**Kick-off: motor-driven, differentially pumped rotary feedthrough**

Surface-science laboratories want to turn a manipulator endlessly on an ultra-high-vacuum chamber, from the control desk and without venting. We will build them a differentially pumped rotary feedthrough with a motor drive, 60 a year.

**It must fit**
- Chamber below and manipulator above, axis upright. Both have CF100 flanges: 152 mm outside, 16 clearance holes for M8 on a 130.3 mm circle. Their tubes have a 100 mm bore, which we may not narrow.
- Up to two pump lines, each ending in a CF16 flange with clearance holes for M4.
- The customer's two-phase driver: 24 V, at most 4 A a phase, with an RS-422 encoder input and a 5 V supply for the encoder.

**It must do**
- Turn either way without end at up to 2 rpm, with 1e-10 mbar in the bore.
- Carry 1,200 N downwards and 10 N m of tilt. Hoses add 5 N m about the axis.
- Move in steps of 0.05° or less, with at most 0.1° of lost motion, and hold its angle with the power off.
- Show its angle to 0.2° by eye, without power.
- Bear the chamber's 150 °C bake. Electrical parts may come off for it, but the vacuum stays closed.
- Take new seals without cutting or rewelding.

**Limits**
- 50 mm between the two CF100 faces.
- 500 x 300 x 130 mm overall, without cables, and 13 kg.
- Factory cost: 4,500 euros.

**Who makes it**
A small machine shop that does vacuum work. Its lathe has no tool that undercuts a face inside a wall, and its welding torch doesn't fit inside small tubes.

The designer's answer:

## What pushes on the rotor

The atmosphere presses the rotor inward over the area of its largest seal. With a 115 mm seal that is π/4 x 115² x 0.101 = 1,050 N. The payload brings the thrust to 2,250 N. The 10 N m of tilt can't lift one side of the bearing under vacuum: with 1,050 N on the balls' 84 mm radius, that starts only at 1,050 x 0.084/2 = 44 N m.

I estimate the seals' drag at 15 N m, still to be tested. With the hoses, the drive must turn 20 N m.

## Three choices that set the layout

| Question | Chosen | Alternative, and why it loses |
|---|---|---|
| Rotating seal | Three bought spring-energised PTFE lips, two pumped channels | Magnetic fluid: custom magnets and pole pieces at this bore strain the cost. One channel: the last seal would face about 0.5 mbar, not 1e-4 (estimates) |
| Bearing | One four-point bearing, 160 x 176 x 8 | Two such rows add 8 mm: faces 52 mm apart, over the limit |
| Drive | Worm and 80-tooth wheel, 3:1 gearhead | A 17-tooth pinion with the same gearhead steps 1.8/(3 x 4.7) = 0.13°. More gearing cures that, but the load could still turn it back |

The motor lies along the worm. Stood upright, gearhead, adapter and motor alone would pass 130 mm.

## Fitting it all into 44 mm

From the chamber face up come the seals, the bearing (25 to 33 mm) and the rotor's flange, whose face is at 44 mm. The wheel surrounds that flange from 36.5 to 52 mm. Kept wholly below the face, it would push the faces to 52 mm apart. So it has a 159 mm recess, into which the manipulator's 152 mm flange sinks.

## Keeping air out of the bore

The rotor's sleeve has steps of 105, 110 and 115 mm, so each seal passes freely over the smaller steps during assembly. The bearing is more than 4 mm into its seat before a lip is touched. The rotor's bore is 102 mm, which leaves a 1.5 mm wall at the smallest step, and 0.8 mm at the tip of its lead-in.

The upper channel goes to the roughing port, the lower one to the high-vacuum port. The ports lie midway between chamber bolts. At 2 rpm the largest lip slides at π x 115 x 2/60 = 12 mm/s, so a polished sleeve without a hard coat should do. That saves money, and its wear needs a test.

## A bearing that grows less than its rotor

At 150 °C the 304L journal outgrows the 440C race by about 160 x 130 x 7e-6 = 0.15 mm. It starts 0.04 mm loose, so the race stretches by 0.11 mm. The bearing therefore has 0.14 mm of clearance, and the thrust takes up that play.

## Turning it, and holding it

The normal module is 2.5 and the worm's pitch diameter 29 mm, so the lead angle is 4.95°. At 20 N m the tooth force is 20/0.1004 = 200 N. With friction of 0.1 the worm needs 200 x 0.0145 x tan 11° = 0.56 N m, and the motor about 0.21 N m through the gearhead. It gives 0.7 N m at 480 rpm. That margin is why I keep the gearhead, as the drag is only an estimate.

With the driver set to a 2.8 A peak, the motor stalls at 1.6/√2 = 1.13 N m. That puts 3.4 N m on a 3.5 N m coupling and 1.2 kN of thrust on the worm. An angular-contact pair takes the thrust.

The worm housing swings on an upright pin. A mesh screw swings the worm in until a peg meets a stop screw, set for 0.04 mm of backlash at the tightest place. A lock screw then clamps the housing. Swung out by 6°, the worm clears the wheel by 0.6 mm, and the rotor turns by hand.

## Pieces the shop can make at 60 a year

| Pieces | Material | Process, and what it asks |
|---|---|---|
| Body, rotor | 304L | Turned and ground. The CF100 knife edges are milled, as the lathe can't undercut inside the wall |
| Pump ports and their rings | 304L | Turned separately, so the port's knife edge is open to the lathe; pressed together |
| Race clamp, guard | 304L | Turned, drilled; the guard is also milled |
| Worm wheel | CuAl10 | Turned, hobbed with straight teeth |
| Worm; shaft; pivot pin | 420; 17-4PH; 303 | Turned; worm hardened and ground |
| Worm and coupling housings, bracket, adapter, vernier block, connector box | 6061-T6 | Milled or turned, anodised; aluminium saves mass |
| Scale, vernier, box lid | 5052-H32 | Laser cut from 2 mm sheet; scale and vernier engraved |

Seals, bearings, coupling, gearhead, NEMA 23 motor with encoder, and sockets are bought in catalogue sizes; the main bearing is ordered with its 0.14 mm clearance. This serves the cost aim.

## Building it from the vacuum side outwards

1. Press the rings on the ports and butt-weld the ports to necks on the body from outside. Grind the bearing seat, leak test and clean.
2. Push in the seals, smallest first. Clamp the bearing on the rotor and lower it in.
3. Add guard, wheel, scale and vernier.
4. Screw on the bracket with its pin, lower the worm drive onto it swung out, then set and lock the mesh.
5. Add gearhead, adapter, motor and connector box, thread the motor's leads into the box and solder the sockets on.

For a bake, the plugs, the coupling's clamp and four gearhead screws release all the electrical parts together. For new seals, drive, vernier, scale, wheel and guard come off, and rods through four holes in the body push the rotor out.

## Against the brief

| Target | Verdict |
|---|---|
| CF100 faces, 100 mm bore | Met: 16 M8 threads each; 102 mm at the narrowest |
| Two CF16 pump lines | Met: both ports tapped M4 |
| 24 V, 4 A, RS-422 | Met only with the driver limited to 2.8 A peak, or a stronger coupling; the encoder runs on the driver's 5 V |
| Endless, 2 rpm | No end stop; speed to be tested with real drag |
| 1e-10 mbar while turning | To be tested |
| 1,200 N, 10 N m tilt | Met: 2,250 N, 2 x 10/0.084 = 240 N from the tilt, and 1.3 kN sideways at stall, on a 14 kN bearing |
| Step 0.05° | Met: 1.8/240 = 0.0075° |
| Lost motion 0.1° | To be tested: 0.023° set at the tightest place; run-out adds to it |
| Holds without power | To be tested: the worm needs friction above 0.08 |
| Read to 0.2° | Met: the vernier reads 0.1°. Without numerals the scale's four quadrants would look alike, and the user would have to count from a mark of their own, so numerals are engraved every 10°, at the cost of a little more engraving |
| 150 °C bake | To be tested; electrical parts come off with the vacuum closed |
| New seals without cutting | Met |
| Faces 50 mm apart | Met: 44 mm |
| 500 x 300 x 130 mm | Met: 442 x 253 x 113 mm |
| 13 kg | Met: 11.1 kg |
| 4,500 euros | Not costed, and must be before release; bought seals and drive, and the uncoated sleeve, serve it |

Three weak spots I don't accept. First, the worm runs in the open, where it can draw a finger into the wheel while someone at the control desk starts the motor. Before release, a fixed metal cover that only a tool takes off must enclose worm and mesh; how it closes the underside, close above the pump ports, and clears the swinging housing has to be worked out. The model still lacks this cover. The coupling, too, turns within a finger's reach, behind four open windows 20 mm wide; they need covers that aren't in the model either.

The coupling's strength also stays open. It has almost no margin at stall, so the driver's current may not be raised; yet the customer's driver can give 4 A, and so about 3.4 x 4/2.8 = 4.9 N m on a 3.5 N m coupling. Either a stronger coupling goes in, or the buyer must agree to limit the driver to 2.8 A peak, which we have yet to ask.

Weak spots I accept:
- Straight wheel teeth start with a small, highly stressed contact, and must be run in with grease before the mesh is set.
- A new motor means soldering both sockets again.

design.py (build123d, millimetres) builds the pieces and their assembly, and ends with product, the parts list, where each made piece names the folder of its shop programs. Its other words: bodies: what moves as one, the first standing still; joins: how the copies of a body hold; joints: a tree, each at 0 in the pose drawn; after: joints that move first; holds_by: the pair that keeps a setting, or hand, or load; stops: copies that meet at the end of a range; couples: gears, screws, belts and cables; order: each copy with the way it comes from, and how far; show: about six seconds of the product at work; stands: false if it is held, hung or bolted down; mounted: what a wall, door or bench holds; comes_out: pulls right out; part_of: the larger machine; carries: the load of its use; yearly: how many are made in a year; spec: the ratings, loads, sizes and flows of such a product; turn: leaves its place by turning; harnesses: wires and cables with their ends, holds and runs, cut to length. Part 1 of 2:

FILE: design.py
"""Differentially pumped rotary feedthrough: two tapped CF100 faces, three PTFE seals, worm drive from a stepper motor."""
from math import acos, asin, cos, degrees, pi, radians, sin, tan

from build123d import *


PITCH = {2: 0.4, 2.5: 0.45, 3: 0.5, 4: 0.7, 6: 1, 8: 1.25}
CORE = {2: 1.6, 2.5: 2.05, 3: 2.5, 4: 3.3, 6: 5, 8: 6.8}
CLEAR = {2: 2.4, 2.5: 2.9, 3: 3.4, 4: 4.5}
SINK = 2.24  # ISO 10642 head over thread diameter
EDGE, SLIP, FIT, END_PLAY = 0.5, 0.05, 0.03, 0.2  # chamfer; play of a pilot and of a close fit, off the shaft; play of a stack

# Knife-edge faces, ISO 3669: CF100 and CF16
CF100_WALL, CF100_KNIFE, CF100_CIRCLE, CF100_BOLTS, CF100_TAP = 120.6, 115.3, 130.3, 16, 12
CF16_WALL, CF16_KNIFE, CF16_CIRCLE, CF16_BOLTS, CF16_D, CF16_T = 21.4, 18.3, 27, 6, 34, 7.5
KNIFE_TIP, KNIFE_FLOOR, KNIFE_BACK, KNIFE_ANGLE = 0.65, 1.2, 0.2, 20
KNIFE_RELIEF = 1  # the CF100 flanks end in a flat relief of the standard's depth, outside the 0.96 that bites the gasket
LEAK_W, LEAK_DEEP, LEAK_REACH = 2, 0.5, 82  # grooves that lead test helium to a gasket

# Heights over the body's lower face
PORT_Z, RING_Z, RACE_Z, WHEEL_Z, AXIS_Z, FACE_Z, SCALE_Z = 8, 17, 25, 36.5, 42, 44, 52

# Three seals of 3/32 inch section in half-open grooves, each on its own step of the rotor's sleeve
SLEEVE_DS, SLEEVE_LEAD, SLEEVE_TAPER = (105, 110, 115), 2.5, 0.7  # the main bearing is 4 mm into its seat before a lip is touched
SEAL_W, SEAL_H, SEAL_SQUEEZE, SEAL_GAP, SEAL_HEEL, CORD, CORD_Z = 2.25, 4.2, 0.25, 0.25, 2, 1, 0.9
GLAND_Z, GROOVE_H, BARB, BARB_H, BARB_LEAD, LAND_H = 3, 4.5, 0.35, 0.8, 0.6, 0.9
CHANNEL_D, CHANNEL_W, DUCT_DS = 120, 2, (7, 5)
STAGE = GROOVE_H + BARB_H + CHANNEL_W + LAND_H
SEAL_ZS = [GLAND_Z + k * STAGE for k in range(3)]
*CHANNEL_ZS, DECK_Z = [z + GROOVE_H + BARB_H for z in SEAL_ZS]

# Four-point bearing and its clamps
RACE_BORE, RACE_D, RACE_W, RACE_SEAT, BALL_D, BALLS = 160, 176, 8, 2, 4, 72
JOURNAL_D, RACE_PLAY = RACE_BORE - 0.04, 0.14  # at 150 C the journal stretches the inner race by 0.11; the atmosphere's thrust takes up the play
CLAMP_BORE, CLAMP_T, NIP = 138, 3.5, 0.15  # each race stands proud by NIP, so that its clamp bites on a race that is 0.12 under width
RACE_TOP, RACE_HOUSING = RACE_Z + RACE_W, RACE_D + 0.02  # middle of H7
COLLAR_D, LEDGE_D = RACE_BORE + 2 * RACE_SEAT, RACE_D - 2 * RACE_SEAT
SHIELD_D, TROUGH_D, TROUGH_Z = LEDGE_D - 0.6, CLAMP_BORE - 2, 21  # the rotor roofs the balls; the clamp runs in a trough that keeps grease from the seals

# Body, ports, rotor and guard ring
BODY_D, BODY_H = 190, RACE_TOP - NIP
PORT_ANGLES = (-93, -115.5)  # high-vacuum stage, roughing stage
PORT_REACH, TUBE_D, TUBE_BORE, THROAT_D, THROAT_H = 127, 15, 12, 15, 4.5
INSERT_H, INSERT_BACK, INSERT_TIGHT = 5.5, 19, 0.04  # a port's knife edge is an insert in its bolt ring
WELD_R, NECK_L, MOAT_D, WELL_L = 94, 4, 27, 14  # a weld neck of the tube's section stands in a moat in the body
BORE, MOUTH_D, MOUTH_H, FLANGE_D = 102, 104, 13, 142
ROTOR_STEPS = [z - FACE_Z for z in (WHEEL_Z, RACE_TOP, RACE_Z + NIP, GLAND_Z - LAND_H)]
RING_D, RING_WALL, RING_LIP, RING_TAP = 216, 2, 3, 8.5

# Worm set, one start, right hand; run in, and greased like the bearings with a PFPE grease that bears 250 C
MODULE, TEETH, PRESSURE, BACKLASH, WORM_PD = 2.5, 80, 20, 0.04, 29  # backlash as set at the tightest place
LEAD_ANGLE = degrees(asin(MODULE / WORM_PD))
WHEEL_PD = MODULE * TEETH / cos(radians(LEAD_ANGLE))
LEAD, CENTRES = pi * WHEEL_PD / TEETH, (WHEEL_PD + WORM_PD) / 2
WHEEL_D, WHEEL_H, WHEEL_RECESS, WHEEL_WEB = WHEEL_PD + 2 * MODULE, SCALE_Z - WHEEL_Z, 159, 5
RIM_D, RIM_H = 192, WHEEL_H - 0.8  # the teeth pass under the vernier
WORM_D, WORM_ROOT, WORM_HUB, WORM_TIP = 32, WORM_PD - 2.5 * MODULE, 20, 1.67
WORM_X0, THREAD_X0, THREAD_X1, WORM_X1 = -27, -21, 9, 25
PIN_XS, PIN_D, PIN_L, PIN_ANGLE = (-24, 12), 2.5, 16, 110

# Scale and vernier
PLATE_T, SCALE_D, SCALE_TAP, TICK_W, TICK_DEEP, TICK_L, TICK_LONG = 2, 203, 8, 0.16, 0.3, 4, 9
DOT_R, DOT_D, DOT_STEP, ZERO = 90.5, 2, 5, 11.25
NUMERAL_R, NUMERAL_SIZE, NUMERAL_STEP = 84, 6, 10  # inside the dots and the screws' heads
VERNIER_IN, VERNIER_OUT, VERNIER_W, VERNIER_STEP, VERNIER_DOT, VERNIER_TAP = 102, 130, 49, 0.9, 114, 5.5
VERNIER_SCREWS = [(124, y) for y in (-20.5, -14.5, 14.5, 20.5)]
BLOCK_YS, BLOCK_Z, BLOCK_SEAT = (-12, 12), 25, 118  # the block's two screws

# Worm housing and bracket
HOUSING_X0, HOUSING_X1, HOUSING_FRONT, HOUSING_BACK, HOUSING_TOP = 26, 91, -138, -86, 64
NOSE_X, NOSE_Y, EAVE_R, EAVE_Z, HOLLOW_R = 40, -131, 101.5, 55, 105
PIVOT, PIVOT_D, PIVOT_HEAD, PIVOT_HEAD_T, PIVOT_END = (49.5, -102.5), 12, 16, 3, 1.2
BUSH_D, BUSH_TIGHT, BUSH_L, BUSH_FLANGE, BUSH_T, CLIP_GROOVE, CLIP_SLOT = 18, 0.04, 5, 24, 3, 11.5, 1.1
LINER_D, LINER_L, PIVOT_TIGHT = 14, 12, 0.04  # the lower bush, and the pin's press fit in the bracket
SLOT_W, SLOT_H, SLOT_MOUTH = 4.5, 8, 10
BRACKET_FRONT, BRACKET_X1, BRACKET_BACK, BRACKET_T = [(17, -124), (88, -124)], 95, -57, 10
GAP_X, GAP_Y, GAP_BACK, GAP_R = -29, -98, -83, 104  # the guard's opening for worm and housing

# The mesh screw swings the worm in until the housing's peg meets the stop screw, which keeps the backlash; the lock screw clamps it
SWING = 6  # the worm is then 0.6 clear of the teeth, and the rotor turns by hand
SET_X, SET_Z, SET_TAP, SET_L, SET_PITCH = 83, 21.5, 12, 16, 0.5
PEG, PEG_D, PEG_HOLE, PEG_L, PEG_DEEP, PEG_ROOM, STOP_Z, STOP_L = (76, -108.5), 6, 5.97, 16, 9, 10, 13, 12
LOCK, LOCK_L, LOCK_HOLE, LOCK_TAP = (70, -95), 25, 9, 16


def swung(at, angle):
    """Where a point of the housing lies when it is swung out by angle."""
    return (Pos(*PIVOT) * Rot(Z=angle) * Pos(Vector(at) - Vector(PIVOT))).position


LUG_X, LUG_Y, LUG_H = 76, swung((HOUSING_X1, HOUSING_BACK), SWING).Y, 14

# Worm shaft: two floating 6900 bearings beside the worm, and a back-to-back pair of 7000 that the nut clamps against the collar
SHAFT_D, SHAFT_COLLAR, STUB_D, SHAFT_X1, NUT_PITCH, NUT_H = 10, 12, 8, 115, 0.75, 8
BEARING_D, BEARING_W, BEARING_XS, PASSAGE_D = 22, 6, (27, 33), 23
THRUST_D, THRUST_W, THRUST_XS = 26, 8, (72, 80)
COLLAR_X, NUT_X = BEARING_XS[1] + BEARING_W, THRUST_XS[1] + THRUST_W
PASSAGE_X, KEEPER_D, KEEPER_X = COLLAR_X + 1, 13.5, BEARING_XS[0] - END_PLAY  # a nose on the worm keeps the floating bearings on
SHIM_BORE, SHIM_T, SHIM_BITE = 19, 0.5, 0.03  # shims of 0.4 to 0.9 are chosen at fitting, so that the spigot clamps the pair's outer rings
STUB_X, SPIGOT, SPIGOT_BORE = NUT_X + NUT_H + 2, NUT_X + SHIM_T - SHIM_BITE - HOUSING_X1, 22

# Drive line, from left to right
TUBE_OD, WINDOW_X0, WINDOW_X1, WINDOW_W, WINDOW_R, FACE_CIRCLE, FACE_TAP = 42, 97, 138, 20, 6, 34, 12
COUPLING_X, COUPLING_D, COUPLING_L = 104, 25, 30
GEAR_X, GEAR_BAND, GEAR_D, GEAR_PILOT, GEAR_SHAFT, GEAR_CIRCLE = 143, 11.5, 40, 26, 20, 32
ADAPTER_X, ADAPTER_W, ADAPTER_CORNER, ADAPTER_WEB, ADAPTER_TAP, KEY_X, KEY_Y, KEY_D = 194.5, 58, 3, 6, 10, 209.5, 7, 6
MOTOR_X, MOTOR_W, MOTOR_PILOT, MOTOR_HOLES, MOTOR_FLANGE, MOTOR_SHAFT = 217.5, 56.4, 38.1, 47.14, 5, 8  # NEMA 23
STATOR_X, CAP_X, ENCODER_X, BOX_X, LID_X = 227.5, 276, 285.5, 304, 332
BOX_W, BOX_LOW, BOX_HIGH, BOX_WALL, BOX_GAP = 60, -22, 49, 3, 3
SOCKET_X, SOCKET_YS, SOCKET_D, SOCKET_PINS, SOCKET_CUPS, PRY_Z = 317, (-15, 15), 12, 5.4, 10, 33
BOX_R, RIB_W, RIB_L, LID_TAP = 4.5, 6, 24, 8  # inside the box
BOX_SCREWS = [(y, z) for y in (-15, 15) for z in (-13, 24)]
LID_SCREWS = [(y, z) for y in (-25.5, 25.5) for z in (2, 18)]

# The leads leave the motor's neck through a grommet, lie in a service loop, and rise through a P-clip under each socket
WIRE_D, GROMMET_BORE, GROMMET_D, GROMMET_LIP, OUTLET_BORE, OUTLET_D, OUTLET_CIRCLE = 12, 8, 16, 2, 18, 24, 2.2
BUNDLE_DS, BAND_W, BAND_T, BAND_GAP, BAND_LEG, WASHER_T = (4, 3), 10, 1.2, 0.2, 8, 0.8  # motor, encoder; a clip's screw is BAND_LEG from its bundle
BOSS_Z, BOSS_L, BOSS_H, BOSS_R, BOSS_TAP = 14.5, 24, 12, 2, 8  # the clips' seat on the box's floor, high enough for blind threads
CLIP_SCREWS = [(y - side * (d / 2 + BAND_LEG), BOSS_Z) for side, y, d in zip((-1, 1), SOCKET_YS, BUNDLE_DS)]
CLIP_H = 2 * BAND_T + BAND_GAP
LOOP = [(7, 2.5, 0), (13, 3.5, -3), (17, 5.5, -9), (19, 10, -13.5), (19, 16, -13.5), (17.5, 19, -8.5), (15.5, 16, 1)]  # along the axis, outward, up
LOOP_L, TAIL_L = 66, 21  # free lengths before and after the clip: a socket comes 50 out of the box, to be soldered

ROTOR_BOLTS = PolarLocations(CF100_CIRCLE / 2, CF100_BOLTS).locations
BODY_BOLTS = PolarLocations(CF100_CIRCLE / 2, CF100_BOLTS, sum(PORT_ANGLES) / 2).locations
PORT_BOLTS = PolarLocations(CF16_CIRCLE / 2, CF16_BOLTS).locations
WHEEL_SCREWS = PolarLocations(75, 8, ZERO).locations
SCALE_SCREWS = PolarLocations(DOT_R, 4, ZERO).locations
SCALE_DOTS = [Rot(Z=ZERO + a) * Pos(DOT_R, 0) for a in range(0, 360, DOT_STEP) if a % 90]
VERNIER_DOTS = [Rot(Z=k * VERNIER_STEP) * Pos(VERNIER_DOT, 0) for k in (-10, 10)]
PINS = [Pos(Z=x) * Rot(Z=PIN_ANGLE) * Rot(Y=90) for x in PIN_XS]
FACE_SCREWS = PolarLocations(FACE_CIRCLE / 2, 4).locations
MOTOR_SCREWS = GridLocations(MOTOR_HOLES, MOTOR_HOLES, 2, 2).locations
CLAMP_SCREWS = [Rot(Z=22.5) * place for place in WHEEL_SCREWS]
PUSH_HOLES, PUSH_D = PolarLocations(80, 4, 45).locations, 5.5  # on the air side: hold the body on the mill, and push the rotor out for service
PORT_LEAKS, BODY_LEAKS = (CF16_KNIFE / 2, CF16_D / 2 + LEAK_W, 90), (CF100_KNIFE / 2, LEAK_REACH, PORT_ANGLES[0] + 90)
RING_SCREWS = PolarLocations(91.5, 12, 15).locations
BRACKET_SCREWS = PolarLocations(99.5, 4, -72, 44).locations
GEAR_SCREWS = PolarLocations(GEAR_CIRCLE / 2, 4, 45).locations

LIFT = CF16_D / 2 - PORT_Z
UP = (Align.CENTER, Align.CENTER, Align.MIN)
FLIP = Rot(X=180)


def knife_edge(bore, wall, knife, relief=KNIFE_RELIEF):
    """Radius and depth of a CF recess, from the bore to the front face."""
    slope = tan(radians(KNIFE_ANGLE))
    foot = KNIFE_TIP + (wall - knife) / 2 * slope
    step = [(wall / 2 - relief, foot - relief * slope), (wall / 2 - relief, foot)] if relief else []
    return [(bore / 2, KNIFE_FLOOR), (knife / 2 - KNIFE_BACK, KNIFE_FLOOR), (knife / 2, KNIFE_TIP), *step, (wall / 2, foot), (wall / 2, 0)]


def leak_grooves(inner, outer, angle):
    with BuildSketch() as grooves, PolarLocations((inner + outer) / 2, 2, angle):
        SlotOverall(outer - inner, LEAK_W)
    return grooves.sketch


def turned(*points):
    """A section of (radius, z) points, revolved."""
    with BuildPart() as piece:
        with BuildSketch(Plane.XZ):
            Polygon(*points, align=None)
        revolve(axis=Axis.Z)
    return piece.part


def ring(bore, outside, height, z=0):
    return turned((bore / 2, z), (outside / 2, z), (outside / 2, z + height), (bore / 2, z + height))


def tapped(d, depth):
    """A blind thread; its core hole goes three pitches deeper."""
    CounterBoreHole(CORE[d] / 2, d / 2, depth, depth + 3 * PITCH[d])


def countersunk(d, depth):
    CounterSinkHole(CLEAR[d] / 2, SINK * d / 2, depth, 90)


def duct(stage):
    """Mouth and end of the drilling from a port to its channel."""
    turn = Rot(Z=PORT_ANGLES[stage])
    return (turn * Pos(WELD_R, 0, PORT_Z)).position, (turn * Pos(CHANNEL_D / 2 - 0.5, 0, CHANNEL_ZS[stage] - 0.5)).position


def gland():
    """Radius and height of the body's stepped bore before its grooves are cut: a land under each seal, and a barb over it."""
    points = []
    for d, z in zip(SLEEVE_DS, SEAL_ZS):
        land, wall, top = d / 2 + SEAL_GAP, d / 2 + SEAL_W, z + GROOVE_H + BARB_H
        points += [(land, z - LAND_H - CHANNEL_W), (land, z), (wall - BARB, z), (wall - BARB, top - BARB_LEAD), (wall, top)]
    return points[:0:-1]


def gland_grooves():
    """Diameter, floor and width of the seals' grooves and the pumped channels."""
    return [(d + 2 * SEAL_W, z, GROOVE_H) for d, z in zip(SLEEVE_DS, SEAL_ZS)] + [(CHANNEL_D, z, CHANNEL_W) for z in CHANNEL_ZS]


def make_body():
    r = BODY_D / 2 - SLIP
    with BuildPart() as body:
        add(turned(*knife_edge(SLEEVE_DS[0] + 2 * SEAL_GAP, CF100_WALL, CF100_KNIFE), (r - EDGE, 0), (r, EDGE), (r, BODY_H - EDGE), (r - EDGE, BODY_H),
                   (RACE_HOUSING / 2, BODY_H), (RACE_HOUSING / 2, RACE_Z), (LEDGE_D / 2, RACE_Z), (LEDGE_D / 2, TROUGH_Z),
                   (TROUGH_D / 2, TROUGH_Z), (TROUGH_D / 2, DECK_Z), *gland()))
        for d, z, width in gland_grooves():
            add(ring(0, d, width, z), mode=Mode.SUBTRACT)
        for stage, d in enumerate(DUCT_DS):  # each port's weld neck, and the drilling to its channel
            mouth, end = duct(stage)
            with Locations(Plane(mouth, z_dir=(mouth.X, mouth.Y, 0))):
                add(turned((0, -WELL_L), (TUBE_BORE / 2, -WELL_L), (TUBE_BORE / 2, 0), (TUBE_D / 2, 0), (TUBE_D / 2, -NECK_L),
                           (MOAT_D / 2, -NECK_L), (MOAT_D / 2, NECK_L), (0, NECK_L)), mode=Mode.SUBTRACT)
            with Locations(Plane(end, z_dir=mouth - end)):
                Cylinder(d / 2, (mouth - end).length, align=UP, mode=Mode.SUBTRACT)
                with Locations(FLIP):
                    Cone(d / 2, 0, 0.3 * d, align=UP, mode=Mode.SUBTRACT)
        extrude(leak_grooves(*BODY_LEAKS), LEAK_DEEP, mode=Mode.SUBTRACT)
        with Locations(*BODY_BOLTS), Locations(FLIP):
            tapped(8, CF100_TAP)
        with Locations((0, 0, BODY_H)), Locations(*RING_SCREWS):
            tapped(3, RING_TAP)
        with Locations(*PUSH_HOLES):
            Hole(PUSH_D / 2)
    return body.part


def make_port():
    """Tube and knife edge; the flank runs out to the rim, as on a rotatable flange."""
    rim, tube, length = CF16_WALL + INSERT_TIGHT, TUBE_D / 2, PORT_REACH - WELD_R
    return turned(*knife_edge(THROAT_D, rim, CF16_KNIFE, 0)[:-1], (rim / 2, INSERT_H - EDGE), (rim / 2 - 0.2, INSERT_H), (INSERT_BACK / 2, INSERT_H),
                  (INSERT_BACK / 2, CF16_T), (tube, CF16_T), (tube, length), (TUBE_BORE / 2, length), (TUBE_BORE / 2, THROAT_H), (THROAT_D / 2, THROAT_H))


def make_port_ring():
    """Its bore is the wall of the CF16 recess; it is tapped, so that no nuts lie under the worm."""
    with BuildPart() as flange:
        Cylinder(CF16_D / 2, CF16_T, align=UP)
        chamfer(flange.edges().filter_by(GeomType.CIRCLE), EDGE)
        with Locations(FLIP):
            CounterBoreHole(INSERT_BACK / 2 + END_PLAY, CF16_WALL / 2, INSERT_H)
        with Locations(*PORT_BOLTS):
            Hole(4 / 2)
        extrude(leak_grooves(*PORT_LEAKS), LEAK_DEEP, mode=Mode.SUBTRACT)
    return flange.part


def sleeve():
    """Radius and z of the rotor's three steps, from its end upward; each begins with a lead-in for its seal."""
    starts = [z - LAND_H - FACE_Z for z in SEAL_ZS]
    return [point for d, z, top in zip(SLEEVE_DS, starts, [*starts[1:], ROTOR_STEPS[2]])
            for point in ((d / 2 - SLEEVE_TAPER, z), (d / 2, z + SLEEVE_LEAD), (d / 2, top))]


def make_rotor():
    """z = 0 is the sealing face; the sleeve is ground, and polished to Ra 0.2."""
    flange, journal = (FLANGE_D - FIT) / 2, JOURNAL_D / 2
    seat, collar, under, end = ROTOR_STEPS
    with BuildPart() as rotor:
        add(turned(*[(r, -z) for r, z in knife_edge(MOUTH_D, CF100_WALL, CF100_KNIFE)], (flange - EDGE, 0), (flange, -EDGE),
                   (flange, seat), (SHIELD_D / 2, seat), (SHIELD_D / 2, collar + EDGE), (COLLAR_D / 2, collar + EDGE), (COLLAR_D / 2, collar),
                   (journal, collar), (journal, under), *reversed(sleeve()), (BORE / 2, end), (BORE / 2, -MOUTH_H), (MOUTH_D / 2, -MOUTH_H)))
        with Locations(*ROTOR_BOLTS):
            tapped(8, CF100_TAP)
        with Locations(*WHEEL_SCREWS, *CLAMP_SCREWS):
            Hole(4 / 2)
    return rotor.part


def make_race_clamp():
    with BuildPart() as clamp:
        add(ring(CLAMP_BORE, COLLAR_D, CLAMP_T))
        with Locations(*CLAMP_SCREWS), Locations(FLIP):
            countersunk(4, CLAMP_T)
    return clamp.part


def ring_opening():
    with BuildSketch() as opening:
        Polygon((GAP_X, HOUSING_FRONT), (LUG_X, HOUSING_FRONT), (LUG_X, GAP_BACK), (0, GAP_BACK), (0, GAP_Y), (GAP_X, GAP_Y), align=None)
        with BuildSketch(mode=Mode.SUBTRACT):
            Circle(GAP_R)
            Rectangle(RING_D, -2 * GAP_Y, mode=Mode.INTERSECT)
        fillet(opening.vertices().sort_by_distance((GAP_X, GAP_Y))[0], 6.5)
        fillet(opening.vertices().group_by(Axis.Y)[-1].sort_by(Axis.X)[0], 6.5)
    return opening.sketch


def make_guard():
    """Guards the wheel's teeth; its inner lip clamps the bearing's outer race. It is of the body's steel, and grows with it in the bake."""
    r, lip, top = RING_D / 2, RACE_TOP - RING_Z, SCALE_Z - RING_Z
    with BuildPart() as guard:
        add(turned((BODY_D / 2, 0), (r, 0), (r, top), (r - RING_WALL, top), (r - RING_WALL, lip + RING_LIP),
                   (LEDGE_D / 2, lip + RING_LIP), (LEDGE_D / 2, lip), (BODY_D / 2, lip)))
        extrude(ring_opening(), top, mode=Mode.SUBTRACT)
        with Locations((0, 0, lip + RING_LIP)), Locations(*RING_SCREWS):
            countersunk(3, RING_LIP)
        with Locations(*BRACKET_SCREWS), Locations(FLIP):
            tapped(4, FACE_TAP)
        with Locations(*[Pos(r, y, BLOCK_Z - RING_Z) * Rot(Y=90) for y in BLOCK_YS]):
            Hole(4 / 2, 15)
    return guard.part


def tooth_gap():
    """The room between two involute teeth, on the +x axis."""
    angle = radians(PRESSURE)
    base = WHEEL_PD / 2 * cos(angle)
    flank = []
    for r in (WHEEL_PD / 2 + k * MODULE for k in (-1.25, 0, 1.25)):
        at = acos(base / r)
        half = (LEAD / 2 + BACKLASH) / WHEEL_PD + tan(at) - at - tan(angle) + angle
        flank.append((r * cos(half), r * sin(half)))
    other = [(x, -y) for x, y in flank]
    with BuildSketch() as gap:
        with BuildLine():
            ThreePointArc(*flank)
            Line(flank[-1], other[-1])
            ThreePointArc(*other)
            Line(flank[0], other[0])
        make_face()
    return gap.sketch


def make_wheel():
    # the teeth run straight through at the worm's lead angle, as the hob cuts no throat
    twist = degrees(2 * tan(radians(LEAD_ANGLE)) / WHEEL_PD)
    gap = loft([Pos(Z=z) * Rot(Z=twist * (z + WHEEL_Z - AXIS_Z)) * tooth_gap() for z in (-1, WHEEL_H + 1)], ruled=True)
    with BuildPart() as wheel:
        add(ring(FLANGE_D, WHEEL_D, RIM_H))
        add(ring(FLANGE_D, RIM_D, WHEEL_H))
        with Locations((0, 0, WHEEL_WEB)):
            Cylinder(WHEEL_RECESS / 2, WHEEL_H, align=UP, mode=Mode.SUBTRACT)
        with Locations(*WHEEL_SCREWS):
            Hole(CLEAR[4] / 2)
        with Locations((0, 0, WHEEL_H)), Locations(*SCALE_SCREWS):
            tapped(2.5, SCALE_TAP)
        with PolarLocations(0, TEETH):
            add(gap, mode=Mode.SUBTRACT)
    return wheel.part


def tick_length(k):
    return TICK_L if k % DOT_STEP else TICK_LONG


def numerals():
    """Degrees, upright to a reader who stands outside the scale."""
    with BuildSketch() as figures:
        for a in range(0, 360, NUMERAL_STEP):
            with Locations(Rot(Z=ZERO + a) * Pos(NUMERAL_R, 0) * Rot(Z=90)):
                Text(str(a), NUMERAL_SIZE)
    return figures.sketch


def make_scale():
    with BuildPart() as dial:
        add(ring(WHEEL_RECESS, SCALE_D, PLATE_T))
        extrude(Pos(Z=PLATE_T) * numerals(), -TICK_DEEP, mode=Mode.SUBTRACT)
        with Locations((0, 0, PLATE_T)):
            with Locations(*SCALE_SCREWS):
                countersunk(2.5, PLATE_T)
            with Locations(*SCALE_DOTS), Locations(FLIP):
                Cone(DOT_D / 2, 0, DOT_D / 2, align=UP, mode=Mode.SUBTRACT)
            for length, count in ((TICK_LONG, 360 // DOT_STEP), (TICK_L, 360)):
                with PolarLocations(SCALE_D / 2, count, ZERO):
                    Box(2 * length, TICK_W, 2 * TICK_DEEP, mode=Mode.SUBTRACT)
    return dial.part


def vernier_outline(inner):
    with BuildSketch() as outline:
        Rectangle(RING_D, VERNIER_W, align=(Align.MIN, Align.CENTER))
        Circle(VERNIER_OUT, mode=Mode.INTERSECT)
        Circle(inner, mode=Mode.SUBTRACT)
    return outline.sketch


def make_vernier_block():
    with BuildPart() as block:
        extrude(vernier_outline(RING_D / 2), SCALE_Z - RING_Z)
        with Locations((0, 0, SCALE_Z - RING_Z)), Locations(*VERNIER_SCREWS):
            tapped(2, VERNIER_TAP)
        with Locations(*[Pos(VERNIER_OUT, y, BLOCK_Z - RING_Z) * Rot(Y=90) for y in BLOCK_YS]):
            CounterBoreHole(CLEAR[4] / 2, 4, VERNIER_OUT - BLOCK_SEAT)
    return block.part


def make_vernier():
    """Ten divisions span nine degrees, each way from the middle."""
    with BuildPart() as plate:
        extrude(vernier_outline(VERNIER_IN), PLATE_T)
        with Locations((0, 0, PLATE_T)):
            with Locations(*VERNIER_SCREWS):
                countersunk(2, PLATE_T)
            with Locations(*VERNIER_DOTS), Locations(FLIP):
                Cone(DOT_D / 2, 0, DOT_D / 2, align=UP, mode=Mode.SUBTRACT)
            for k in range(-10, 11):
                with Locations(Rot(Z=k * VERNIER_STEP) * Pos(VERNIER_IN, 0)):
                    Box(2 * tick_length(k), TICK_W, 2 * TICK_DEEP, mode=Mode.SUBTRACT)
    return plate.part


def bracket_outline(inner, *front):
    with BuildSketch() as outline:
        Polygon(*front, (BRACKET_X1, LUG_Y), (BRACKET_X1, BRACKET_BACK), (front[0][0], BRACKET_BACK), align=None)
        Circle(inner, mode=Mode.SUBTRACT)
    return outline.sketch


def make_bracket():
    """Screwed up under the guard; the mesh screw bears on its lug, and the stop screw enters from its front."""
    with BuildPart() as bracket:
        extrude(bracket_outline(BODY_D / 2 + EDGE, *BRACKET_FRONT), -BRACKET_T)
        for places, d in ((BRACKET_SCREWS, CLEAR[4]), ([PIVOT], PIVOT_D), ([swung(LOCK, SWING / 2)], LOCK_HOLE)):
            with Locations(*places):
                Hole(d / 2)
        with Locations(swung(PEG, SWING / 2)):
            Hole(PEG_ROOM / 2, PEG_L - PEG_DEEP + EDGE)
        with Locations(Pos(PEG[0], BRACKET_FRONT[0][1], STOP_Z - RING_Z) * Rot(X=90)):
            Hole(4 / 2, PEG[1] - BRACKET_FRONT[0][1])
        extrude(bracket_outline(RING_D / 2 + SLIP, (LUG_X, LUG_Y)), LUG_H)
    return bracket.part


def housing_outline(inner, swings=(0,)):
    with BuildSketch() as outline:
        Polygon((HOUSING_X0, NOSE_Y), (NOSE_X, HOUSING_FRONT), (HOUSING_X1, HOUSING_FRONT), (HOUSING_X1, HOUSING_BACK),
                (HOUSING_X0, HOUSING_BACK), align=None)
        with Locations(*[swung((0, 0), -angle) for angle in swings]):
            Circle(inner, mode=Mode.SUBTRACT)
    return outline.sketch


def key_slot():
    """The key reaches the mesh screw along this slot."""
    with BuildSketch() as slot, Locations((SET_X, (HOUSING_FRONT - SLOT_W + HOUSING_BACK - SET_TAP) / 2)):
        SlotOverall(HOUSING_BACK - SET_TAP - HOUSING_FRONT + SLOT_W, SLOT_W, rotation=90)
    return slot.sketch


def make_worm_housing():
    top = HOUSING_TOP - RING_Z
    with BuildPart() as housing:
        extrude(housing_outline(HOLLOW_R, (0, SWING)), top)  # room for the wheel, in mesh and swung out
        extrude(Pos(Z=top) * housing_outline(EAVE_R), EAVE_Z - HOUSING_TOP)
        with Locations(Pos(HOUSING_X1, -CENTRES, AXIS_Z - RING_Z) * Rot(0, 90, 45)):
            CounterBoreHole(BEARING_D / 2, PASSAGE_D / 2, HOUSING_X1 - PASSAGE_X)
            Hole(THRUST_D / 2, HOUSING_X1 - THRUST_XS[0])
            with Locations(*FACE_SCREWS):
                tapped(4, FACE_TAP)
        with Locations((*PIVOT, top)):
            CounterBoreHole(LINER_D / 2, BUSH_D / 2, BUSH_L + EDGE)
        with Locations(Pos(*LOCK) * FLIP):
            tapped(6, LOCK_TAP)
        with Locations(Pos(*PEG) * FLIP):
            CounterBoreHole(PEG_D / 2 - 0.1, PEG_HOLE / 2, PEG_DEEP + EDGE, PEG_DEEP + 1.5)
        extrude(key_slot(), SLOT_H, mode=Mode.SUBTRACT)
        with Locations(Pos(SET_X, HOUSING_FRONT, SET_Z - RING_Z) * Rot(X=-90)):
            Cone(SLOT_MOUTH / 2, 0, SLOT_MOUTH / 2, align=UP, mode=Mode.SUBTRACT)
            Hole(4 / 2)
    return housing.part


def make_pivot_pin():
    r, groove, head = (PIVOT_D - FIT) / 2, CLIP_GROOVE / 2, PIVOT_HEAD / 2
    grip = BRACKET_T + HOUSING_TOP - RING_Z + BUSH_T + END_PLAY
    end = grip + CLIP_SLOT + PIVOT_END
    seat = [((PIVOT_D + PIVOT_TIGHT) / 2, z) for z in (0, BRACKET_T - 1)]
    return turned((0, -PIVOT_HEAD_T), (head, -PIVOT_HEAD_T), (head, 0), *seat, (r, BRACKET_T - EDGE), (r, grip), (groove, grip),
                  (groove, grip + CLIP_SLOT), (r, grip + CLIP_SLOT), (r, end - 0.3), (r - 0.3, end), (0, end))


def make_worm():
    """z = 0 is where it meets the wheel."""
    rise = 2.5 * MODULE
    wide = WORM_TIP / 2 + rise * tan(radians(PRESSURE))
    with BuildPart() as groove:
        with BuildSketch(Plane.XZ):
            with Locations((WORM_ROOT / 2, 0)):
                Polygon((0, -WORM_TIP / 2), (rise, -wide), (rise, wide), (0, WORM_TIP / 2), align=None)
        sweep(path=Edge.make_helix(LEAD, LEAD, WORM_ROOT / 2), is_frenet=True)
    with BuildPart() as worm:
        add(ring(SHAFT_D, WORM_D, THREAD_X1 - THREAD_X0, THREAD_X0))
        chamfer(worm.edges().filter_by(GeomType.CIRCLE).group_by(SortBy.RADIUS)[-1], MODULE)
        for k in range(-3, 3):
            add(Pos(Z=(k - 0.5) * LEAD) * groove.part, mode=Mode.SUBTRACT)
        add(ring(SHAFT_D, WORM_HUB, WORM_X1 - WORM_X0, WORM_X0))
        add(ring(SHAFT_D, KEEPER_D, KEEPER_X - WORM_X1, WORM_X1))
        roots = worm.edges().filter_by(GeomType.CIRCLE).filter_by_position(Axis.Z, THREAD_X0 - 1, THREAD_X1 + 1)
        fillet(roots.group_by(SortBy.RADIUS)[0], 0.8)
        fillet(worm.edges().filter_by(GeomType.CIRCLE).group_by(Axis.Z)[-2].sort_by(SortBy.RADIUS)[0], 0.8)
        with Locations(*PINS):
            Hole(PIN_D / 2)
    return worm.part


def make_worm_shaft():
    r, nose, collar, stub = SHAFT_D / 2, (SHAFT_D - FIT) / 2, SHAFT_COLLAR / 2, STUB_D / 2
    with BuildPart() as shaft:
        add(turned((0, WORM_X0), (nose - EDGE, WORM_X0), (nose, WORM_X0 + EDGE), (nose, BEARING_XS[0]), (r, BEARING_XS[0]), (r, COLLAR_X),
                   (collar, COLLAR_X), (collar, THRUST_XS[0]), (r, THRUST_XS[0]), (r, STUB_X - 1), (stub, STUB_X), (stub, SHAFT_X1 - EDGE),
                   (stub - EDGE, SHAFT_X1), (0, SHAFT_X1)))
        with Locations(*PINS):
            Hole(PIN_D / 2)
    return shaft.part


def make_coupling_housing():
    """Its spigot clamps the thrust bearings' outer rings."""
    r, pilot, length, wall = TUBE_OD / 2, (THRUST_D - SLIP) / 2, GEAR_X - HOUSING_X1, WINDOW_X0 - HOUSING_X1
    with BuildPart() as tube:
        add(turned((SPIGOT_BORE / 2, SPIGOT), (pilot, SPIGOT), (pilot, 0), (r, 0), (r, length - EDGE),
                   (r - EDGE, length), (GEAR_PILOT / 2, length), (GEAR_PILOT / 2, wall), (SPIGOT_BORE / 2, wall)))
        with Locations(*FACE_SCREWS):
            Hole(CLEAR[4] / 2)
        for plane in (Plane.XZ, Plane.YZ):
            with BuildSketch(plane), Locations((0, (WINDOW_X0 + WINDOW_X1) / 2 - HOUSING_X1)):
                RectangleRounded(WINDOW_W, WINDOW_X1 - WINDOW_X0, WINDOW_R)
            extrude(amount=r, both=True, mode=Mode.SUBTRACT)
    return tube.part


def square(width, corner):
    with BuildSketch() as outline:
        Rectangle(width, width)
        chamfer(outline.vertices(), corner)
    return outline.sketch


def make_adapter():
    length = MOTOR_X - ADAPTER_X
    with BuildPart() as adapter:
        extrude(square(ADAPTER_W, ADAPTER_CORNER), length)
        with Locations((0, 0, length)):
            CounterBoreHole(GEAR_PILOT / 2, MOTOR_PILOT / 2, length - ADAPTER_WEB)
            with Locations(*GEAR_SCREWS):
                Hole(CLEAR[3] / 2)
            with Locations(*MOTOR_SCREWS):
                tapped(4, ADAPTER_TAP)
        with Locations(Pos(KEY_Y, ADAPTER_W / 2, KEY_X - ADAPTER_X) * Rot(X=-90)):  # for the key of the gearhead's clamp hub
            Hole(KEY_D / 2, ADAPTER_W / 4)
    return adapter.part


def box_outline():
    with BuildSketch() as outline, Locations((0, (BOX_LOW + BOX_HIGH) / 2)):
        Rectangle(BOX_W, BOX_HIGH - BOX_LOW)
    return outline.sketch


def box_pocket():
    with BuildSketch() as pocket:
        add(box_outline())
        offset(amount=-BOX_WALL)
        with Locations(*[(side * BOX_W / 2, (LID_SCREWS[0][1] + LID_SCREWS[1][1]) / 2) for side in (-1, 1)]):
            Rectangle(2 * (BOX_WALL + RIB_W), RIB_L, mode=Mode.SUBTRACT)
        fillet([v for v in pocket.vertices() if abs(v.X) > BOX_W / 2 - BOX_WALL - 1], BOX_R)
    return pocket.sketch


def clip_boss():
    with BuildSketch() as boss, Locations((0, BOSS_Z)):
        RectangleRounded(BOSS_L, BAND_W, BOSS_R)
    return boss.sketch


def make_box():
    """The seats of sockets, spacers and screws stay bare, so that the cables' screens reach the motor's frame."""
    length = LID_X - BOX_X
    with BuildPart() as box:
        extrude(box_outline(), length)
        extrude(Pos(Z=BOX_WALL) * box_pocket(), length, mode=Mode.SUBTRACT)
        extrude(clip_boss(), BOSS_H)
        with Locations((0, 0, BOSS_H)), Locations(*CLIP_SCREWS):
            tapped(4, BOSS_TAP)
        Hole(WIRE_D / 2)
        with Locations(*BOX_SCREWS):
            Hole(CLEAR[3] / 2)
        with Locations((0, 0, length)), Locations(*LID_SCREWS):
            tapped(2.5, LID_TAP)
        with Locations(*[Pos(y, BOX_HIGH, SOCKET_X - BOX_X) * Rot(X=-90) for y in SOCKET_YS]):
            Hole(SOCKET_D / 2 + 0.1, BOX_WALL)
    return box.part


def lid_outline():
    with BuildSketch() as outline:
        add(box_outline())
        with Locations((-BOX_W / 2, PRY_Z)):
            Rectangle(2 * PLATE_T, PLATE_T, mode=Mode.SUBTRACT)
    return outline.sketch


def make_lid():
    with BuildPart() as lid:
        extrude(lid_outline(), PLATE_T)
        with Locations((0, 0, PLATE_T)), Locations(*LID_SCREWS):
            countersunk(2.5, PLATE_T)
    return lid.part


# Bought parts


def make_screw(standard, d, length):
    r = d / 2
    head = {"ISO4762": [(r, 0), (0.75 * d + 0.5, 0), (0.75 * d + 0.5, 0.9 * d), (0.65 * d + 0.5, d)],
            "ISO7380": [(r, 0), (0.95 * d, 0), (0.95 * d, 0.1 * d), (0.75 * d, 0.35 * d), (0.4 * d, 0.55 * d)],
            "ISO10642": [(r, r - SINK * r), (SINK * r, 0)],
            "ISO4026": [(r, 0)]}[standard]
    top = head[-1][1]
    with BuildPart() as screw:
        add(turned((0, -length), (0.8 * r, -length), (r, 0.2 * r - length), *head, (0, top)))
        with BuildSketch(Plane.XY.offset(top)):
            RegularPolygon({"ISO4762": 0.8, "ISO4026": 0.5}.get(standard, 0.625) * r, 6, major_radius=False)
        extrude(amount=-0.8 * r, mode=Mode.SUBTRACT)
    return screw.part


def make_lock_screw():
    """A hexagon head, for a spanner from the side."""
    with BuildPart() as bolt:
        with BuildSketch():
            RegularPolygon(5, 6, major_radius=False)
        extrude(amount=4)
        add(turned((0, -LOCK_L), (2.4, -LOCK_L), (3, 0.6 - LOCK_L), (3, 0), (0, 0)))
    return bolt.part


def make_seal_jacket(d):
    """Open towards the air; each lip is drawn into the face that it seals on."""
    middle, half = (d + SEAL_W) / 2, SEAL_W / 2
    side = [(half - 0.05, 0), (half - 0.05, 2.6), (half + SEAL_SQUEEZE, 3.3), (half - 0.05, SEAL_H), (0.6, SEAL_H), (0.6, SEAL_HEEL)]
    with BuildPart() as jacket:
        add(turned(*[(middle + r, z) for r, z in side], *[(middle - r, z) for r, z in reversed(side)]))
        add(ring(d + 2 * (SEAL_W - 0.8 * CORD), d + 3 * SEAL_W, 1.2 * CORD, CORD_Z - 0.6 * CORD), mode=Mode.SUBTRACT)
    return jacket.part


def make_seal_spring(d):
    middle = (d + SEAL_W) / 2
    side = [(0.3, 0), (0.6, 0.4), (0.6, 1.9), (0.5, 1.9), (0.5, 0.45), (0.25, 0.1)]
    return turned(*[(middle + r, SEAL_HEEL + z) for r, z in side], *[(middle - r, SEAL_HEEL + z) for r, z in reversed(side)])


def make_seal_cord(d):
    """The O-ring in a seal's heel grips the groove, so that the seal can't turn with the rotor."""
    with BuildPart() as cord, Locations((0, 0, CORD_Z)):
        Torus(d / 2 + SEAL_W - 0.3 * CORD, CORD / 2)
    return cord.part


def make_race(bore, outside):
    with BuildPart() as race:
        with BuildSketch(Plane.XZ) as section:
            with Locations(((bore + outside) / 4, RACE_W / 2)):
                Rectangle((outside - bore) / 2, RACE_W)
            chamfer(section.vertices(), EDGE)
            with Locations(((RACE_BORE + RACE_D) / 4, RACE_W / 2)):
                Circle(BALL_D / 2 + RACE_PLAY / 4, mode=Mode.SUBTRACT)
        revolve(axis=Axis.Z)
    return race.part


def make_balls():
    middle = (RACE_BORE + RACE_D) / 2
    with BuildPart() as balls:
        add(ring(middle - 1.4, middle + 1.4, 0.8 * BALL_D, RACE_W / 2 - 0.2 * BALL_D))
        with Locations((0, 0, RACE_W / 2)), PolarLocations(middle / 2, BALLS):
            Sphere(BALL_D / 2)
    return balls.part


def make_lock_nut():
    with BuildPart() as nut:
        add(turned((SHAFT_D / 2, 0), (7, 0), (9, 1), (9, NUT_H), (SHAFT_D / 2, NUT_H)))
        with PolarLocations(9, 4):
            Box(3, 3, NUT_H, align=UP, mode=Mode.SUBTRACT)
    return nut.part


def make_bush():
    r = (BUSH_D + BUSH_TIGHT) / 2
    return turned((PIVOT_D / 2, -BUSH_L), (r - EDGE, -BUSH_L), (r, EDGE - BUSH_L), (r, 0), (BUSH_FLANGE / 2, 0),
                  (BUSH_FLANGE / 2, BUSH_T - EDGE), (BUSH_FLANGE / 2 - EDGE, BUSH_T), (PIVOT_D / 2, BUSH_T))


def make_peg():
    return turned((0, 0), (PEG_D / 2 - 0.3, 0), (PEG_D / 2, 1.2), (PEG_D / 2, PEG_L - EDGE), (PEG_D / 2 - EDGE, PEG_L), (0, PEG_L))


def make_circlip():
    with BuildPart() as clip:
        with BuildSketch():
            with Locations((-0.4, 0)):
                Circle(7.2)
            Rectangle(9, 10, align=(Align.MIN, Align.CENTER))
            Circle(9, mode=Mode.INTERSECT)
            Circle(CLIP_GROOVE / 2, mode=Mode.SUBTRACT)
            Rectangle(10, 3.3, align=(Align.MIN, Align.CENTER), mode=Mode.SUBTRACT)
            with Locations((6.5, -3.3), (6.5, 3.3)):
                Circle(0.85, mode=Mode.SUBTRACT)
        extrude(amount=1)
    return clip.part


def make_spring_pin():
    """As fitted; it is 2.8 across when free."""
    with BuildPart() as pin:
        add(ring(PIN_D - 1, PIN_D, PIN_L, -PIN_L / 2))
        with Locations((PIN_D / 2, 0)):
            Box(PIN_D, 0.3, PIN_L, mode=Mode.SUBTRACT)
    return pin.part


def make_coupling():
    r, hub = COUPLING_D / 2, SHAFT_X1 - COUPLING_X
    with BuildPart() as coupling:
        add(turned((STUB_D / 2, 0), (r, 0), (r, COUPLING_L), (SHAFT_D / 2, COUPLING_L), (SHAFT_D / 2, hub), (STUB_D / 2, hub)))
        with Locations((0, -SHAFT_D / 2, hub)):  # keyway
            Box(3, 2.8, COUPLING_L, align=UP, mode=Mode.SUBTRACT)
        for k in range(4):  # crossed slits let it flex
            with Locations((0, 0, COUPLING_L / 2 + 2.5 * (k - 1.5))), PolarLocations(r + 1.5, 2, 90 * k + 20):
                Box(COUPLING_D, COUPLING_D, 0.8, mode=Mode.SUBTRACT)
        with Locations((0, 8, 4), (0, 8, COUPLING_L - 4)):  # each hub's slit and clamp screw
            Box(1, 10, 8, mode=Mode.SUBTRACT)
            with Locations(Pos(X=3) * Rot(Y=90)):
                Cylinder(2.9, r, align=UP, mode=Mode.SUBTRACT)
                add(make_screw("ISO4762", 3, 8))
    return coupling.part


def make_gearhead_front():
    with BuildPart() as front:
        add(ring(SHAFT_D + 0.1, GEAR_D, GEAR_BAND))
        add(ring(SHAFT_D + 0.1, GEAR_PILOT - SLIP, 2, -2))
        with Locations(*FACE_SCREWS):
            Hole(4 / 2, 8)
    return front.part


def make_gearhead_case():
    length = ADAPTER_X - GEAR_X - GEAR_BAND
    with BuildPart() as case:
        add(ring(SHAFT_D + 0.1, GEAR_D, length, -length))
        add(ring(SHAFT_D + 0.1, GEAR_PILOT - SLIP, 2))
        with Locations(*GEAR_SCREWS):
            Hole(3 / 2, 8)
        with Locations(Pos(Z=-5) * Rot(X=-90) * Pos(Z=GEAR_D / 2)):  # grease plug
            Hole(1.5, 1)
    return case.part


def make_gearhead_shaft():
    with BuildPart() as shaft:
        add(ring(0, SHAFT_D, GEAR_SHAFT + 25, -GEAR_SHAFT))
        with Locations((0, -SHAFT_D / 2, -GEAR_SHAFT)):  # DIN 6885 key
            Box(3, 2.4, 14, align=UP)
    return shaft.part


def make_gearhead_hub():
    inner = GEAR_X + 25 - ADAPTER_X
    with BuildPart() as hub:
        add(turned((0, inner), (SHAFT_D / 2, inner), (SHAFT_D / 2, 10), (11, 10), (11, 20), (MOTOR_SHAFT / 2, 20), (MOTOR_SHAFT / 2, 1), (0, 1)))
        with Locations((0, MOTOR_SHAFT / 2, 10)):  # bears on the motor shaft's flat
            Box(6, 1, 6, align=UP)
    return hub.part


def motor_section(length):
    """A length of the motor, fluted for the flange's screws."""
    with BuildPart() as block:
        with BuildSketch():
            Rectangle(MOTOR_W, MOTOR_W)
            with GridLocations(MOTOR_W, MOTOR_W, 2, 2):
                RectangleRounded(20, 20, 5, mode=Mode.SUBTRACT)
        extrude(amount=length)
    return block.part


def make_motor_flange():
    with BuildPart() as flange:
        extrude(square(MOTOR_W, ADAPTER_CORNER), MOTOR_FLANGE)
        add(motor_section(STATOR_X - MOTOR_X))
        add(ring(0, MOTOR_PILOT - SLIP, 1.6, -1.6))
        Hole(MOTOR_SHAFT / 2 + 0.05)
        with Locations(*MOTOR_SCREWS):
            Hole(5.1 / 2)
        with PolarLocations(MOTOR_W / 2, 4), Locations((0, -14, 2)):
            Box(3, 6, 2, mode=Mode.SUBTRACT)
    return flange.part


def make_motor_shaft():
    with BuildPart() as shaft:
        add(ring(0, MOTOR_SHAFT, 30, -21))
        with Locations((0, MOTOR_SHAFT / 2, -21)):
            Box(MOTOR_SHAFT, 1, 15, align=UP, mode=Mode.SUBTRACT)
    return shaft.part


def make_encoder():
    length = BOX_X - BOX_GAP - ENCODER_X
    with BuildPart() as encoder:
        add(Pos(Z=-length) * motor_section(length))
        add(ring(OUTLET_BORE, OUTLET_D, BOX_GAP))  # the leads leave through this neck
        with Locations(*BOX_SCREWS):
            Hole(3 / 2, 8)
    return encoder.part


def socket_pins(count, circle=SOCKET_PINS):
    """Numbered round from the key at +y; a sixth stands in the middle."""
    outer = min(count, 5)
    return [p.position for p in PolarLocations(circle / 2, outer, 90 + 180 / outer).locations] + [Vector()] * (count - outer)


def make_socket(count):
    """GX12 panel socket; z = 0 is the panel's back."""
    pins = socket_pins(count)
    with BuildPart() as socket:
        add(turned((0, -6.5), (6, -6.5), (6, -2), (7.5, -2), (7.5, 0), (SOCKET_D / 2, 0), (SOCKET_D / 2, 9.5), (4.8, 9.5), (4.8, 1), (0, 1)))
        with Locations((0, 4.8, 1)):  # slot for the plug's key
            Box(2.2, 1.2, 8.5, align=UP, mode=Mode.SUBTRACT)
        with Locations((0, 0, -SOCKET_CUPS)), Locations(*pins):
            Cylinder(0.5, 17.5, align=UP)
    return socket.part


def make_socket_nut():
    with BuildPart() as nut:
        with BuildSketch():
            RegularPolygon(7, 6, major_radius=False)
            Circle(SOCKET_D / 2, mode=Mode.SUBTRACT)
        extrude(amount=2)
    return nut.part


def make_dust_cap():
    with BuildPart() as cap:
        add(turned((5.9, 0), (9, 0), (9, 1.5), (7, 1.5), (7, 10), (6.2, 11), (0, 11), (0, 9), (5.9, 9)))
        with BuildSketch(), Locations((-10, 0)):  # pull tab
            SlotOverall(7, 5)
        extrude(amount=1.5)
    return cap.part


def make_grommet():
    """z = 0 is the box's outer face."""
    with BuildPart() as grommet:
        for z in (-GROMMET_LIP, BOX_WALL):
            add(ring(0, GROMMET_D, GROMMET_LIP, z))
        fillet(grommet.edges().filter_by(GeomType.CIRCLE), 0.8)
        Cylinder(WIRE_D / 2, BOX_WALL, align=UP)
        Hole(GROMMET_BORE / 2)
        fillet(grommet.edges(Select.LAST).filter_by(GeomType.CIRCLE), 0.4)
    return grommet.part


def make_p_clip(d):
    """Drawn closed, with its screw on the z axis; the bundle runs along y, at -x."""
    x, r = -d / 2 - BAND_LEG, d / 2 + BAND_T
    with BuildPart() as clip:
        with BuildSketch(Plane.XZ) as band:
            with Locations((x, r)):
                Circle(r)
            with Locations((x, 0)):
                Rectangle(BAND_W / 2 - x, CLIP_H, align=Align.MIN)
            fillet(band.vertices().sort_by_distance((x + d / 2, CLIP_H - 1))[0], 1)
            with Locations((x, r)):
                Circle(d / 2, mode=Mode.SUBTRACT)
            with Locations((x, BAND_T)):
                Rectangle(BAND_W - x, BAND_GAP, align=Align.MIN, mode=Mode.SUBTRACT)
        extrude(amount=BAND_W / 2, both=True)
        fillet(clip.edges().filter_by(Axis.Z).group_by(Axis.X)[-1], 4)
        Hole(4.4 / 2)
    return clip.part


def level(z):
    """On the rotor's axis, z over the body's lower face."""
    return Pos(Z=LIFT + z)


def line(x, roll=0):
    """On the worm's axis at x, with z along it and y up."""
    return Pos(x, -CENTRES, LIFT + AXIS_Z) * Plane.YZ.location * Rot(Z=roll)

PORTS = [level(PORT_Z) * Rot(Z=a) * Pos(PORT_REACH, 0) * Rot(0, -90, 90) for a in PORT_ANGLES]
SOCKETS = [level(AXIS_Z + BOX_HIGH) * Pos(SOCKET_X, y - CENTRES) for y in SOCKET_YS]
CLIPS = [line(BOX_X + BOSS_H) * Pos(*at) * Rot(Z=turn) for at, turn in zip(CLIP_SCREWS, (0, 180))]
SCREWS = {  # A2-70, all on the air side; they go in with a thread locker that bears 180 C
    "Clamp screw": ("ISO10642", 4, 10), "Ring screw": ("ISO10642", 3, 10), "Wheel screw": ("ISO7380", 4, 12),
    "Scale screw": ("ISO10642", 2.5, 8), "Block screw": ("ISO4762", 4, 20), "Vernier screw": ("ISO10642", 2, 6),
    "Bracket screw": ("ISO4762", 4, 20), "Housing screw": ("ISO4762", 4, 16), "Gearhead screw": ("ISO4762", 4, 12),
    "Adapter screw": ("ISO4762", 3, 12), "Motor screw": ("ISO4762", 4, 12), "Box screw": ("ISO4762", 3, 12),
    "Lid screw": ("ISO10642", 2.5, 8), "Clip screw": ("ISO7380", 4, 10),
}

if __name__ == "__main__":
    screw = {name: make_screw(*size) for name, size in SCREWS.items()}
    port, port_ring, pin = make_port(), make_port_ring(), make_spring_pin()
    inner, outer = ring(SHAFT_D, 13.8, BEARING_W), ring(13.9, BEARING_D, BEARING_W)
    thrust_inner, thrust_outer = ring(SHAFT_D, 15.1, THRUST_W), ring(15.2, THRUST_D, THRUST_W)
    standoff, socket_nut, dust_cap = ring(3.2, 6, BOX_GAP), make_socket_nut(), make_dust_cap()
    under = level(RING_Z - BRACKET_T)
    assembly = Compound(children=[
        level(0) * make_body(),  # Body-1
        *[place * port for place in PORTS],  # Pump port
        *[place * port_ring for place in PORTS],  # Port ring
        level(SEAL_ZS[0]) * make_seal_jacket(SLEEVE_DS[0]),  # Inner seal-1
        level(SEAL_ZS[0]) * make_seal_spring(SLEEVE_DS[0]),  # Inner seal spring-1
        level(SEAL_ZS[0]) * make_seal_cord(SLEEVE_DS[0]),  # Inner seal O-ring-1
        level(SEAL_ZS[1]) * make_seal_jacket(SLEEVE_DS[1]),  # Middle seal-1
        level(SEAL_ZS[1]) * make_seal_spring(SLEEVE_DS[1]),  # Middle seal spring-1
        level(SEAL_ZS[1]) * make_seal_cord(SLEEVE_DS[1]),  # Middle seal O-ring-1
        level(SEAL_ZS[2]) * make_seal_jacket(SLEEVE_DS[2]),  # Outer seal-1
        level(SEAL_ZS[2]) * make_seal_spring(SLEEVE_DS[2]),  # Outer seal spring-1
        level(SEAL_ZS[2]) * make_seal_cord(SLEEVE_DS[2]),  # Outer seal O-ring-1
        level(FACE_Z) * make_rotor(),  # Rotor-1
        level(RACE_Z) * make_race(RACE_BORE, RACE_BORE + 5.6),  # Main bearing inner ring-1
        level(RACE_Z) * make_race(RACE_D - 5.6, RACE_D),  # Main bearing outer ring-1
        level(RACE_Z) * make_balls(),  # Main bearing balls-1
        level(RACE_Z - CLAMP_T) * make_race_clamp(),  # Race clamp-1
        *[level(RACE_Z - CLAMP_T) * place * FLIP * screw["Clamp screw"] for place in CLAMP_SCREWS],  # Clamp screw
        level(RING_Z) * make_guard(),  # Guard-1
        *[level(RACE_TOP + RING_LIP) * place * screw["Ring screw"] for place in RING_SCREWS],  # Ring screw
        level(WHEEL_Z) * make_wheel(),  # Worm wheel-1
        *[level(WHEEL_Z + WHEEL_WEB) * place * screw["Wheel screw"] for place in WHEEL_SCREWS],  # Wheel screw
        level(SCALE_Z) * make_scale(),  # Scale-1
        *[level(SCALE_Z + PLATE_T) * place * screw["Scale screw"] for place in SCALE_SCREWS],  # Scale screw
        level(RING_Z) * make_vernier_block(),  # Vernier block-1
        *[level(BLOCK_Z) * Pos(BLOCK_SEAT, y) * Rot(Y=90) * screw["Block screw"] for y in BLOCK_YS],  # Block screw
        level(SCALE_Z) * make_vernier(),  # Vernier-1
        *[level(SCALE_Z + PLATE_T) * Pos(*at) * screw["Vernier screw"] for at in VERNIER_SCREWS],  # Vernier screw
        level(RING_Z) * make_bracket(),  # Bracket-1
        *[under * place * FLIP * screw["Bracket screw"] for place in BRACKET_SCREWS],  # Bracket screw
        level(RING_Z) * make_worm_housing(),  # Worm housing-1
        level(HOUSING_TOP) * Pos(*PIVOT) * make_bush(),  # Bush-1
        level(RING_Z) * Pos(*PIVOT) * ring(PIVOT_D, LINER_D, LINER_L),  # Lower bush-1
        level(RING_Z + PEG_DEEP) * Pos(*PEG) * FLIP * make_peg(),  # Peg-1
        under * Pos(*PIVOT) * make_pivot_pin(),  # Pivot pin-1
        level(HOUSING_TOP + BUSH_T + END_PLAY) * Pos(*PIVOT) * make_circlip(),  # Circlip-1
        level(SET_Z) * Pos(SET_X, LUG_Y - SET_L) * Rot(X=90) * make_screw("ISO4026", 4, SET_L),  # Mesh screw-1
        level(STOP_Z) * Pos(*PEG) * Pos(Y=-PEG_D / 2 - STOP_L) * Rot(X=90) * make_screw("ISO4026", 4, STOP_L),  # Stop screw-1
        under * Pos(*LOCK) * FLIP * ring(6.4, 18, 1.6),  # Washer-1
        under * Pos(*LOCK, -1.6) * FLIP * make_lock_screw(),  # Lock screw-1
        line(0) * make_worm_shaft(),  # Worm shaft-1
        line(0) * make_worm(),  # Worm-1
        *[line(0) * place * pin for place in PINS],  # Spring pin
        *[line(x) * inner for x in BEARING_XS],  # Bearing inner ring
        *[line(x) * outer for x in BEARING_XS],  # Bearing outer ring
        *[line(x) * thrust_inner for x in THRUST_XS],  # Thrust bearing inner ring
        *[line(x) * thrust_outer for x in THRUST_XS],  # Thrust bearing outer ring
        line(NUT_X) * make_lock_nut(),  # Lock nut-1
        line(NUT_X) * ring(SHIM_BORE, THRUST_D - 2 * SLIP, SHIM_T),  # Shim-1
        line(HOUSING_X1, 45) * make_coupling_housing(),  # Coupling housing-1
        *[line(WINDOW_X0, 45) * place * screw["Housing screw"] for place in FACE_SCREWS],  # Housing screw
        line(COUPLING_X, -45) * make_coupling(),  # Coupling-1
        line(GEAR_X, 45) * make_gearhead_front(),  # Gearhead front-1
